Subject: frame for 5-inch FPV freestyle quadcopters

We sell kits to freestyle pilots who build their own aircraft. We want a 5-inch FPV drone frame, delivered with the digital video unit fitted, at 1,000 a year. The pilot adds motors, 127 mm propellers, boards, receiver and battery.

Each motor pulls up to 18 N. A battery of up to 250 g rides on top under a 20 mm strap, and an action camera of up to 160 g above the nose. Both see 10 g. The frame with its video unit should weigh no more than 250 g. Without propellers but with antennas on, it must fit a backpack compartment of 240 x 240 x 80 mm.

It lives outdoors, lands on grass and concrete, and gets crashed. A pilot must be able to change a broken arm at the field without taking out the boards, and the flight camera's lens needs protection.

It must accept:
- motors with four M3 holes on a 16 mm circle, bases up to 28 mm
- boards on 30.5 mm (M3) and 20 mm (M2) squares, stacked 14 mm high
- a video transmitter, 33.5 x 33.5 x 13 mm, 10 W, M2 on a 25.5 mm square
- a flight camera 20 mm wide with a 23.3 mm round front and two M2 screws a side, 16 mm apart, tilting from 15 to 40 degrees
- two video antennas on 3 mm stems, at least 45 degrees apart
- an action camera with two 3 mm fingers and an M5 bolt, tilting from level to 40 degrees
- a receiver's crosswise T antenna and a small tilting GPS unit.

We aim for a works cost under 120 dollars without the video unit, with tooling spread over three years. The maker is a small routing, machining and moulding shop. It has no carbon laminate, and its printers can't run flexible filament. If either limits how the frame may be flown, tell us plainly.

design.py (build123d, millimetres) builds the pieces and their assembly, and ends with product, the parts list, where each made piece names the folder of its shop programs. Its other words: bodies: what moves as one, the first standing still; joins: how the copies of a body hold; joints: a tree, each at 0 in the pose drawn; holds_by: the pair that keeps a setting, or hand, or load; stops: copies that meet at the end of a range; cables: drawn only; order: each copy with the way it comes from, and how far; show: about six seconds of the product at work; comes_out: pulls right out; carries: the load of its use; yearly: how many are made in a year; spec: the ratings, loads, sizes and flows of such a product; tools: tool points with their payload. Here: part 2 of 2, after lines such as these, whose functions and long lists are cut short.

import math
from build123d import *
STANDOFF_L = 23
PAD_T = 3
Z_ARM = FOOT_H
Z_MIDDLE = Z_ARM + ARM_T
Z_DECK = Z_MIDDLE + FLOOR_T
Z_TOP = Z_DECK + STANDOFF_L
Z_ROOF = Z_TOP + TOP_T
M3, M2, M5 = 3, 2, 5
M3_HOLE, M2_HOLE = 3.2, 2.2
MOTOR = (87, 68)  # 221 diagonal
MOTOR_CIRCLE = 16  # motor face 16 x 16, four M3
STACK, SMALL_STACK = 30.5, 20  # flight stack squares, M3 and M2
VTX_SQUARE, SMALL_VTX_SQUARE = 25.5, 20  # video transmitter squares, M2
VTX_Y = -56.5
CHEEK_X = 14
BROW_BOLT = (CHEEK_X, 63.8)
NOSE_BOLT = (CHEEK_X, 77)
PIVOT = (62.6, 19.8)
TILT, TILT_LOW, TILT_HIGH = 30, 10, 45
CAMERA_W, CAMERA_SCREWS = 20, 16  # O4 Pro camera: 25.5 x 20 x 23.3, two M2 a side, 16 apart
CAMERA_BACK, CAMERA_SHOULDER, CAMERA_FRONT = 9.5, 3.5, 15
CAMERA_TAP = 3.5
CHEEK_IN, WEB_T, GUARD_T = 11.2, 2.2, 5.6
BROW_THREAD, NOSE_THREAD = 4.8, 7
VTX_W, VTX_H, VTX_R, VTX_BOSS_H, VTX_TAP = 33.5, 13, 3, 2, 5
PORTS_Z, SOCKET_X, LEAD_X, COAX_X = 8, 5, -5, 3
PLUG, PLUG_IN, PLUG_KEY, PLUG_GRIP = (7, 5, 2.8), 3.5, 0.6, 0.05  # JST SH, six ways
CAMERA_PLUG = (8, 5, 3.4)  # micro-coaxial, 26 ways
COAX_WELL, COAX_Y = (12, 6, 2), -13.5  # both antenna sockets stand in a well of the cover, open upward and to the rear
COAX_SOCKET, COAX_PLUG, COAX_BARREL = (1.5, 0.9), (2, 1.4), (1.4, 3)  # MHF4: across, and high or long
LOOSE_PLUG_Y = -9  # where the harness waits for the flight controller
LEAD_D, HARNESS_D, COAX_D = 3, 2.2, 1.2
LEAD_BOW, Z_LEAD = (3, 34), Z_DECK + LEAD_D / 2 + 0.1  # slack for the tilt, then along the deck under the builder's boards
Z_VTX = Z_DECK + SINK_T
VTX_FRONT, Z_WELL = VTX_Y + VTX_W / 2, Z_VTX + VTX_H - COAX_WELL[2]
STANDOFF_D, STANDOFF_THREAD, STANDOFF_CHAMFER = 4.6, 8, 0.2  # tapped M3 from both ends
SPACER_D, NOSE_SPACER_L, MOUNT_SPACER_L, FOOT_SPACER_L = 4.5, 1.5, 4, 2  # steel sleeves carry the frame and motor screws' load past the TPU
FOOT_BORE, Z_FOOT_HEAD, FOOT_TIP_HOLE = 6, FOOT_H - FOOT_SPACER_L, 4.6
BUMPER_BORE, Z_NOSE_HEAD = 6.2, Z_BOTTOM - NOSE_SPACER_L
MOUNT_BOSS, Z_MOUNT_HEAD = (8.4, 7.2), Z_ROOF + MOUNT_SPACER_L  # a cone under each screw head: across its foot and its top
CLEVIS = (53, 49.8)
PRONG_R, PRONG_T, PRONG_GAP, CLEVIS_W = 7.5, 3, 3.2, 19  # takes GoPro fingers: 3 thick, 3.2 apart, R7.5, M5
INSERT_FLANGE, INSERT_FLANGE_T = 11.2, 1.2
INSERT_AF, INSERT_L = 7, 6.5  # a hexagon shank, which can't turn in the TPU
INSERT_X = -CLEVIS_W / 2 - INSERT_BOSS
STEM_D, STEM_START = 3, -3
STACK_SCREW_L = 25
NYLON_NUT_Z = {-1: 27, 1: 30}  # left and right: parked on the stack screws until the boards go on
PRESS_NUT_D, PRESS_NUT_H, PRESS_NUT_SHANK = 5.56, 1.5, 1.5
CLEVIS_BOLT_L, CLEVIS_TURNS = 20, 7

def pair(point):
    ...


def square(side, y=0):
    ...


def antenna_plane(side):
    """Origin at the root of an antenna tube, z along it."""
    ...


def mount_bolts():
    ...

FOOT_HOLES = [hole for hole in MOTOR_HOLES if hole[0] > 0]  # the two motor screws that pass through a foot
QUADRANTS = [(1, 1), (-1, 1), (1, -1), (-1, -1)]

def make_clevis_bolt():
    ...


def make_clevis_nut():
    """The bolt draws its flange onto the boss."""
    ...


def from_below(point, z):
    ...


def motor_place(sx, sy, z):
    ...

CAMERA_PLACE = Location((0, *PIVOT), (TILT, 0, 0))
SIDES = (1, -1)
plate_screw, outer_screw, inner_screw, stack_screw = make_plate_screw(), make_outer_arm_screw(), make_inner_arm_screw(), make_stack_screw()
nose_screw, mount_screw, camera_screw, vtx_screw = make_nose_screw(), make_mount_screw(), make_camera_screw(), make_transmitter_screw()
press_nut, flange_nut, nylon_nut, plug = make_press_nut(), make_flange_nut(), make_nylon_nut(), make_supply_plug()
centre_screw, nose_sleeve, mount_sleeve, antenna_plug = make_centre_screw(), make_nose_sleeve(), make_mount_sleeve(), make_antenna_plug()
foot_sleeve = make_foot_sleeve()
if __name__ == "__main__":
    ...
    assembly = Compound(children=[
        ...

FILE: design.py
        *[motor_place(sx, sy, Z_FOOT_HEAD) * Location((*at, 0)) * foot_sleeve for sx, sy in QUADRANTS for at in FOOT_HOLES],  # Foot sleeve
        *[Location((*at, Z_ROOF)) * mount_sleeve for at in mount_bolts()],  # Mount sleeve
        *[from_below(at, Z_NOSE_HEAD) * nose_screw for at in pair(NOSE_BOLT)],  # Nose screw, nylon patch
        *[Location((*at, Z_MOUNT_HEAD)) * mount_screw for at in mount_bolts()],  # Mount screw, nylon patch
        *[from_below(at, Z_MIDDLE) * stack_screw for at in square(STACK)],  # Stack screw
        *[Location((*at, Z_DECK)) * flange_nut for at in square(STACK)],  # Flange nut
        *[Location((x, y, NYLON_NUT_Z[1 if x > 0 else -1])) * nylon_nut for x, y in square(STACK)],  # Nylon nut
        *[from_below(at, Z_MIDDLE) * vtx_screw for at in square(VTX_SQUARE, VTX_Y)],  # Transmitter screw, thread lock
        *[CAMERA_PLACE * Location((side * (CHEEK_IN + WEB_T), 0, up * CAMERA_SCREWS / 2), (0, side * 90, 0)) * camera_screw for side in SIDES for up in SIDES],  # Camera screw, nylon patch
        Location((INSERT_X, *CLEVIS), (0, -90, 0)) * make_clevis_nut(),  # Clevis nut-1
        Location((CLEVIS_W / 2, *CLEVIS), (0, 90, 0)) * make_clevis_bolt(),  # Clevis bolt-1
    ])


# ---------------------------------------------------------------- product
def copies(name, *numbers):
    return [f"{name}-{n}" for n in (numbers if len(numbers) > 1 else range(1, numbers[0] + 1))]


def thread(d, start, end, male=False):
    return {"male": male, "d": d, "pitch": {M2: 0.4, M3: 0.5, M5: 0.8}[d], "from": list(start), "to": list(end)}


def made(folder, material, finish, **more):
    return {"folder": folder, "material": material, "finish": finish, **more}


def cheek_threads(side):
    return [thread(M3, (side * CHEEK_X, BROW_BOLT[1], Z_TOP), (side * CHEEK_X, BROW_BOLT[1], Z_TOP - BROW_THREAD)),
            thread(M3, (side * CHEEK_X, NOSE_BOLT[1], Z_ARM), (side * CHEEK_X, NOSE_BOLT[1], Z_ARM + NOSE_THREAD))]


def on_camera(x, y, z):
    return list((CAMERA_PLACE * Location((x, y, z))).position)


def coax(side):
    """From its plug on the transmitter to the foot of an antenna's stem."""
    tube = antenna_plane(side)
    return {"d": COAX_D, "finish": "black rubber", "through": [
        ["frame", [side * COAX_X, VTX_Y + COAX_Y - COAX_BARREL[1], Z_WELL + COAX_PLUG[1] / 2], [0, -1, 0]],
        ["frame", list(tube.offset(STEM_START - 5).origin), list(tube.z_dir)],
        ["frame", list(tube.offset(STEM_START).origin), list(tube.z_dir)]]}


LAMINATE, LAMINATE_LOOK = "phenolic laminate", "#303032 plastic"
SOFT, SOFT_LOOK = "TPU", "#1e1e20 plastic"  # 95 Shore A, black
ALLOY, ANODISED = "aluminium 7075-T6", "#2a2a2c anodised"
SCREW_LOOK = "steel"
CAMERA_NAME = "FPV camera 20 mm, O4 Pro pattern, fed by its lead"
UP, DOWN = [0, 0, 1], [0, 0, -1]

product = {
    "name": "5-inch FPV drone frame",
    "yearly": 1000,
    "pieces": {
        "Arm": made("arm", LAMINATE, LAMINATE_LOOK),
        "Bottom plate": made("bottom_plate", LAMINATE, LAMINATE_LOOK),
        "Middle plate": made("middle_plate", LAMINATE, LAMINATE_LOOK),
        "Top plate": made("top_plate", LAMINATE, LAMINATE_LOOK),
        "Centre key": made("centre_key", LAMINATE, LAMINATE_LOOK),
        "Right cheek": made("right_cheek", ALLOY, ANODISED, threads=cheek_threads(1)),
        "Left cheek": made("left_cheek", ALLOY, ANODISED, threads=cheek_threads(-1)),
        "Heat sink": made("heat_sink", "aluminium 6061-T6", ANODISED),
        "Standoff": made("standoff", ALLOY, ANODISED, threads=[thread(M3, (0, 0, 0), (0, 0, STANDOFF_THREAD)),
                                                                thread(M3, (0, 0, STANDOFF_L), (0, 0, STANDOFF_L - STANDOFF_THREAD))]),
        "Camera damper": made("camera_damper", "silicone", "#3a3a3c rubber"),
        "Battery pad": made("battery_pad", "rubber EPDM", "#38383a rubber"),
        "Motor foot": made("motor_foot", SOFT, SOFT_LOOK),
        "Nose bumper": made("nose_bumper", SOFT, SOFT_LOOK),
        "Action camera mount": made("action_camera_mount", SOFT, SOFT_LOOK),
        "Receiver antenna holder": made("receiver_antenna_holder", SOFT, SOFT_LOOK),
        "GPS holder": made("gps_holder", SOFT, SOFT_LOOK),
        "Antenna holder": made("antenna_holder", SOFT, SOFT_LOOK),
        "Camera": {"bought": CAMERA_NAME, "material": "aluminium", "finish": "#242426 paint", "grams": 15,
                   "threads": [thread(M2, (side * CAMERA_W / 2, 0, up * CAMERA_SCREWS / 2), (side * (CAMERA_W / 2 - CAMERA_TAP), 0, up * CAMERA_SCREWS / 2))
                               for side in SIDES for up in SIDES]},
        "Camera lens": {"bought": CAMERA_NAME, "material": "glass", "finish": "#10160e plastic", "grams": 1},
        "Video transmitter": {"bought": "digital video transmitter 5.8 GHz, O4 Pro pattern, 7.4 to 26.4 V 10 W", "material": "aluminium",
                              "finish": "#2c2c2e paint", "grams": 16, "threads": [thread(M2, (*at, 0), (*at, VTX_TAP)) for at in square(VTX_SQUARE)]},
        "Video antenna": {"bought": "video antenna 5.8 GHz with coaxial lead", "material": "PC", "finish": "#242426 plastic", "grams": 2},
        "Supply plug": {"bought": "JST SH plug, six ways, on the transmitter's harness", "material": "PBT", "finish": "black plastic"},
        "Camera plug": {"bought": "micro-coaxial plug, 26 ways, on the camera's lead", "material": "PBT", "finish": "black plastic"},
        "Antenna plug": {"bought": "MHF4 coaxial plug, on the antenna's lead", "material": "brass", "finish": "brass"},
        "Nose sleeve": {"bought": f"spacer sleeve {M3_HOLE} x {SPACER_D} x {NOSE_SPACER_L}", "material": "stainless steel 304", "finish": "steel"},
        "Foot sleeve": {"bought": f"spacer sleeve {M3_HOLE} x {SPACER_D} x {FOOT_SPACER_L}", "material": "stainless steel 304", "finish": "steel"},
        "Mount sleeve": {"bought": f"spacer sleeve {M3_HOLE} x {SPACER_D} x {MOUNT_SPACER_L}", "material": "stainless steel 304", "finish": "steel"},
        "Press nut": {"bought": "knurled broaching nut M3 for laminates, KF2 pattern", "material": "steel", "finish": "blackened steel",
                      "threads": [thread(M3, (0, 0, -PRESS_NUT_SHANK), (0, 0, PRESS_NUT_H))]},
        # Serrated nuts lock the stack screws. The other frame screws take liquid thread lock, or a nylon patch
        # where they pass a soft piece or are undone to set the tilt
        "Outer arm screw, thread lock": {"bought": "ISO7380 M3x12", "finish": SCREW_LOOK},
        "Centre screw, thread lock": {"bought": "ISO7380 M3x12", "finish": SCREW_LOOK},
        "Inner arm screw, thread lock": {"bought": "ISO7380 M3x16", "finish": SCREW_LOOK},
        "Plate screw, thread lock": {"bought": "ISO7380 M3x8", "finish": SCREW_LOOK},
        "Nose screw, nylon patch": {"bought": "ISO7380 M3x10", "finish": "blackened steel"},
        "Stack screw": {"bought": f"ISO7380 M3x{STACK_SCREW_L}", "finish": "blackened steel"},
        "Mount screw, nylon patch": {"bought": "truss head socket screw M3 x 10, head 6.9 x 1.9", "material": "steel", "finish": "blackened steel",
                                     "threads": [thread(M3, (0, 0, 0), (0, 0, -10), True)]},
        "Transmitter screw, thread lock": {"bought": "ISO4762 M2x8", "finish": SCREW_LOOK},
        "Camera screw, nylon patch": {"bought": "ISO4762 M2x6", "finish": SCREW_LOOK},
        "Flange nut": {"bought": "serrated flange nut M3", "material": "steel", "finish": "blackened steel", "threads": [thread(M3, (0, 0, 0), (0, 0, 3.7))]},
        "Nylon nut": {"bought": "nylon hexagon nut M3", "material": "PA6", "finish": "white plastic", "threads": [thread(M3, (0, 0, 0), (0, 0, 2.4))]},
        "Clevis nut": {"bought": "flanged insert nut M5, hexagon shank 7 across flats", "material": "stainless steel 304", "finish": "chrome",
                       "threads": [thread(M5, (0, 0, -INSERT_L), (0, 0, INSERT_FLANGE_T))]},
        "Clevis bolt": {"bought": "low head socket screw M5 x 20, DIN 7984", "material": "steel", "finish": "blackened steel",
                        "threads": [thread(M5, (0, 0, 0), (0, 0, -CLEVIS_BOLT_L), True)]},
    },
    "bodies": {"frame": ["Bottom plate-1"], "camera": ["Camera-1", "Camera lens-1", *copies("Camera screw, nylon patch", 4)], "clevis bolt": ["Clevis bolt-1"]},
    "joins": [*[[nut, "Middle plate-1", "press"] for nut in copies("Press nut", 6)],
              *[[f"Motor foot-{n}", f"Arm-{n}", "snap"] for n in range(1, 5)],  # its soft walls close in 0.7 behind the pad's lobes
              *[[stem, "Antenna holder-1", "press"] for stem in copies("Video antenna", 2)],
              *[[f"{name} holder-1", post, "press"] for name in ("Receiver antenna", "GPS", "Antenna") for post in copies("Standoff", 5, 6)],
              *[[sleeve, "Nose bumper-1", "press"] for sleeve in copies("Nose sleeve", 2)],
              *[[f"Foot sleeve-{n}", f"Motor foot-{(n + 1) // 2}", "press"] for n in range(1, 9)],  # two in each foot
              *[[metal, "Action camera mount-1", "press"] for metal in copies("Mount sleeve", 4) + ["Clevis nut-1"]],
              # The connectors' own friction locks
              *[[plug, "Video transmitter-1", "press"] for plug in ("Supply plug-1", "Camera plug-1", *copies("Antenna plug", 2))],
              ["Supply plug-2", "Middle plate-1", "rests"],  # it hangs on its harness until the flight controller is fitted
              ["Battery pad-1", "Top plate-1", "glue"]],  # self-adhesive
    "joints": [
        # With its four screws eased, a fingertip tilts the camera; tightened, they draw the cheeks onto the dampers, and their heads lock the tilt.
        {"name": "camera tilt", "type": "hinge", "on": "frame", "moves": "camera", "at": [0, *PIVOT], "axis": [1, 0, 0],
         "range": [TILT_LOW - TILT, TILT_HIGH - TILT], "holds_by": ["Camera screw, nylon patch-1", "Right cheek-1"]},
        # The action camera is the builder's, so its own tilt about this bolt, 0 to 45 degrees, is no joint here
        {"name": "action camera bolt", "type": "screw", "on": "frame", "moves": "clevis bolt", "at": [0, *CLEVIS], "axis": [1, 0, 0],
         "pitch": 0.8, "range": [0, 360 * CLEVIS_TURNS], "comes_out": True}],
    "stops": [{"joint": "camera tilt", "at": end - TILT, "between": ["Camera screw, nylon patch-1", "Right cheek-1"]} for end in (TILT_LOW, TILT_HIGH)],
    # Supply: none on the frame. The builder's flight controller feeds the transmitter with 7.4 to 26.4 V, 1.4 A at most,
    # through the six-core harness: plus, minus, two serial lines, signal ground and the receiver line.
    # Camera: fed and read by the transmitter through its lead. Antennas: one coaxial lead each, from the transmitter's two outputs.
    # Each of those three leads ends in a plug, which goes into the transmitter while the bay is open from above.
    # Motors, speed controller, receiver and battery are the builder's; the radio's arming switch is the stop.
    "cables": [
        {"d": LEAD_D, "finish": "black rubber", "through": [
            ["camera", on_camera(0, -CAMERA_BACK, 4), [0, -math.cos(math.radians(TILT)), -math.sin(math.radians(TILT))]],
            ["frame", [*LEAD_BOW, Z_LEAD], [0, -1, 0]],
            ["frame", [LEAD_X, SMALL_STACK / 2, Z_LEAD], [0, -1, 0]],
            ["frame", [LEAD_X, -STACK / 2, Z_LEAD], [0, -1, 0]],
            ["frame", [LEAD_X, VTX_FRONT - PLUG_IN + CAMERA_PLUG[1], Z_VTX + PORTS_Z], [0, -1, 0]]]},
        {"d": HARNESS_D, "finish": "black rubber", "through": [
            ["frame", [SOCKET_X, VTX_FRONT - PLUG_IN + PLUG[1], Z_VTX + PORTS_Z], [0, 1, 0]],
            ["frame", [SOCKET_X, LOOSE_PLUG_Y - PLUG[1], Z_DECK + PLUG[2] / 2], [0, 1, 0]]]},
        coax(1), coax(-1)],
    "order": [
        {"put": ["Bottom plate-1"]},
        {"put": ["Centre key-1"], "from": UP, "travel": 10},
        {"group": "deck", "steps": [
            {"put": ["Middle plate-1"]},
            {"put": copies("Press nut", 6), "from": UP, "travel": 5},
            {"put": copies("Stack screw", 4), "from": DOWN, "travel": 25},
            {"put": copies("Flange nut", 4), "from": UP, "travel": 25},
            {"put": copies("Nylon nut", 4), "from": UP, "travel": 10},  # run on loose; they clamp the builder's boards later
            {"put": ["Heat sink-1"], "from": UP, "travel": 25},
            {"put": ["Video transmitter-1"], "from": UP, "travel": 25},
            {"put": copies("Transmitter screw, thread lock", 4), "from": DOWN, "travel": 12},
            {"put": ["Supply plug-1"], "from": [0, 1, 0], "travel": 8},
            {"put": ["Supply plug-2"], "from": UP, "travel": 25}]},
        {"put": ["@deck"], "from": UP, "travel": 10},
        # The centre screws tie both plates and the key together, and stay a turn loose until the arms are in. Each arm then slides
        # between the plates, with its fork round a stack screw's head, stops on the key, and is screwed before it is let go.
        {"put": copies("Centre screw, thread lock", 2), "from": DOWN, "travel": 16},
        *[step for n, (sx, sy) in enumerate(QUADRANTS, 1) for step in (
            {"put": [f"Arm-{n}"], "from": list(Vector(sx, sy).normalized()), "travel": 45},
            {"put": [f"Outer arm screw, thread lock-{n}"], "from": DOWN, "travel": 16})],
        # Each standoff is held in soft jaws while its screw is driven.
        *[step for post, screw_name in zip(copies("Standoff", 6), copies("Inner arm screw, thread lock", 4) + copies("Plate screw, thread lock", 2)) for step in (
            {"put": [post], "from": UP, "travel": 25},
            {"put": [screw_name], "from": DOWN, "travel": 20})],
        {"group": "cage", "steps": [
            {"put": ["Right cheek-1"]},
            {"put": ["Camera damper-1"], "from": [-1, 0, 0], "travel": 8},
            {"put": ["Camera-1", "Camera lens-1"], "from": [-1, 0, 0], "travel": 8},
            {"put": copies("Camera screw, nylon patch", 2), "from": [1, 0, 0], "travel": 12},
            {"put": ["Camera damper-2"], "from": [-1, 0, 0], "travel": 8},
            {"put": ["Left cheek-1"], "from": [-1, 0, 0], "travel": 8},
            {"put": copies("Camera screw, nylon patch", 3, 4), "from": [-1, 0, 0], "travel": 12}]},
        {"put": ["@cage"], "from": UP, "travel": 40},
        {"put": ["Camera plug-1"], "from": [0, 1, 0], "travel": 8},
        {"group": "bumper", "steps": [
            {"put": ["Nose bumper-1"]},
            {"put": copies("Nose sleeve", 2), "from": DOWN, "travel": 6}]},
        {"put": ["@bumper"], "from": DOWN, "travel": 12},
        {"put": copies("Nose screw, nylon patch", 2), "from": DOWN, "travel": 14},
        {"put": ["Receiver antenna holder-1"], "from": UP, "travel": 35},
        {"put": ["GPS holder-1"], "from": UP, "travel": 25},
        {"put": ["Antenna holder-1"], "from": UP, "travel": 15},
        # Each lead goes through its tube first, and is plugged into the transmitter before the top plate closes the bay.
        *[{"put": [stem], "from": list(antenna_plane(side).z_dir), "travel": 20} for stem, side in zip(copies("Video antenna", 2), SIDES)],
        {"put": copies("Antenna plug", 2), "from": UP, "travel": 15},
        {"put": ["Top plate-1"], "from": UP, "travel": 40},
        {"put": copies("Plate screw, thread lock", 3, 4, 5, 6), "from": UP, "travel": 12},
        {"group": "mount", "steps": [
            {"put": ["Action camera mount-1"]},
            {"put": copies("Mount sleeve", 4), "from": UP, "travel": 20},
            {"put": ["Clevis nut-1"], "from": [-1, 0, 0], "travel": 8},
            {"put": ["Clevis bolt-1"], "from": [1, 0, 0], "travel": 25}]},
        {"put": ["@mount"], "from": UP, "travel": 10},
        {"put": copies("Mount screw, nylon patch", 4), "from": UP, "travel": 25},
        {"put": ["Battery pad-1"], "from": UP, "travel": 25},
        *[{"put": [f"Motor foot-{n}"], "from": list(motor_place(sx, sy, 0).x_axis.direction), "travel": 22} for n, (sx, sy) in enumerate(QUADRANTS, 1)],
        {"put": copies("Foot sleeve", 8), "from": DOWN, "travel": 8}],  # pressed in until they meet the arms
    "show": [{"move": {"camera tilt": TILT_LOW - TILT}, "seconds": 1.2},
             {"move": {"camera tilt": TILT_HIGH - TILT}, "seconds": 1.6},
             {"move": {"camera tilt": 0}, "seconds": 0.8},
             {"move": {"action camera bolt": 360 * CLEVIS_TURNS}, "seconds": 1.2},
             {"move": {"action camera bolt": 0}, "seconds": 1.2}],
    "tools": [{"on": "Action camera mount-1", "at": [0, *CLEVIS], "payload_kg": 0.16}],
    "carries": [{"on": ["Battery pad-1"], "newtons": 2.5}, {"on": ["Action camera mount-1"], "newtons": 1.6}],  # at rest
    "spec": {
        "grams": 223,
        "use": "outdoor",
        "mates": [["Middle plate-1", f"holes {STACK}"], ["Middle plate-1", f"holes {SMALL_STACK}"], ["Middle plate-1", f"holes {VTX_SQUARE}"],
                  ["Arm-1", f"PCD {MOTOR_CIRCLE}"]],
        # Peak thrust of a 2207 motor on each pad; at the 10 g that this gives, a 250 g battery and a 160 g action camera
        "loads": [*[{"on": f"Arm-{n}", "newtons": 18, "way": UP, "at": [sx * MOTOR[0], sy * MOTOR[1], Z_MIDDLE]} for n, (sx, sy) in enumerate(QUADRANTS, 1)],
                  {"on": "Battery pad-1", "newtons": 25, "way": DOWN, "at": [0, 0, Z_ROOF + PAD_T]},
                  {"on": "Action camera mount-1", "newtons": 16, "way": DOWN, "at": [0, *CLEVIS]}]},
}
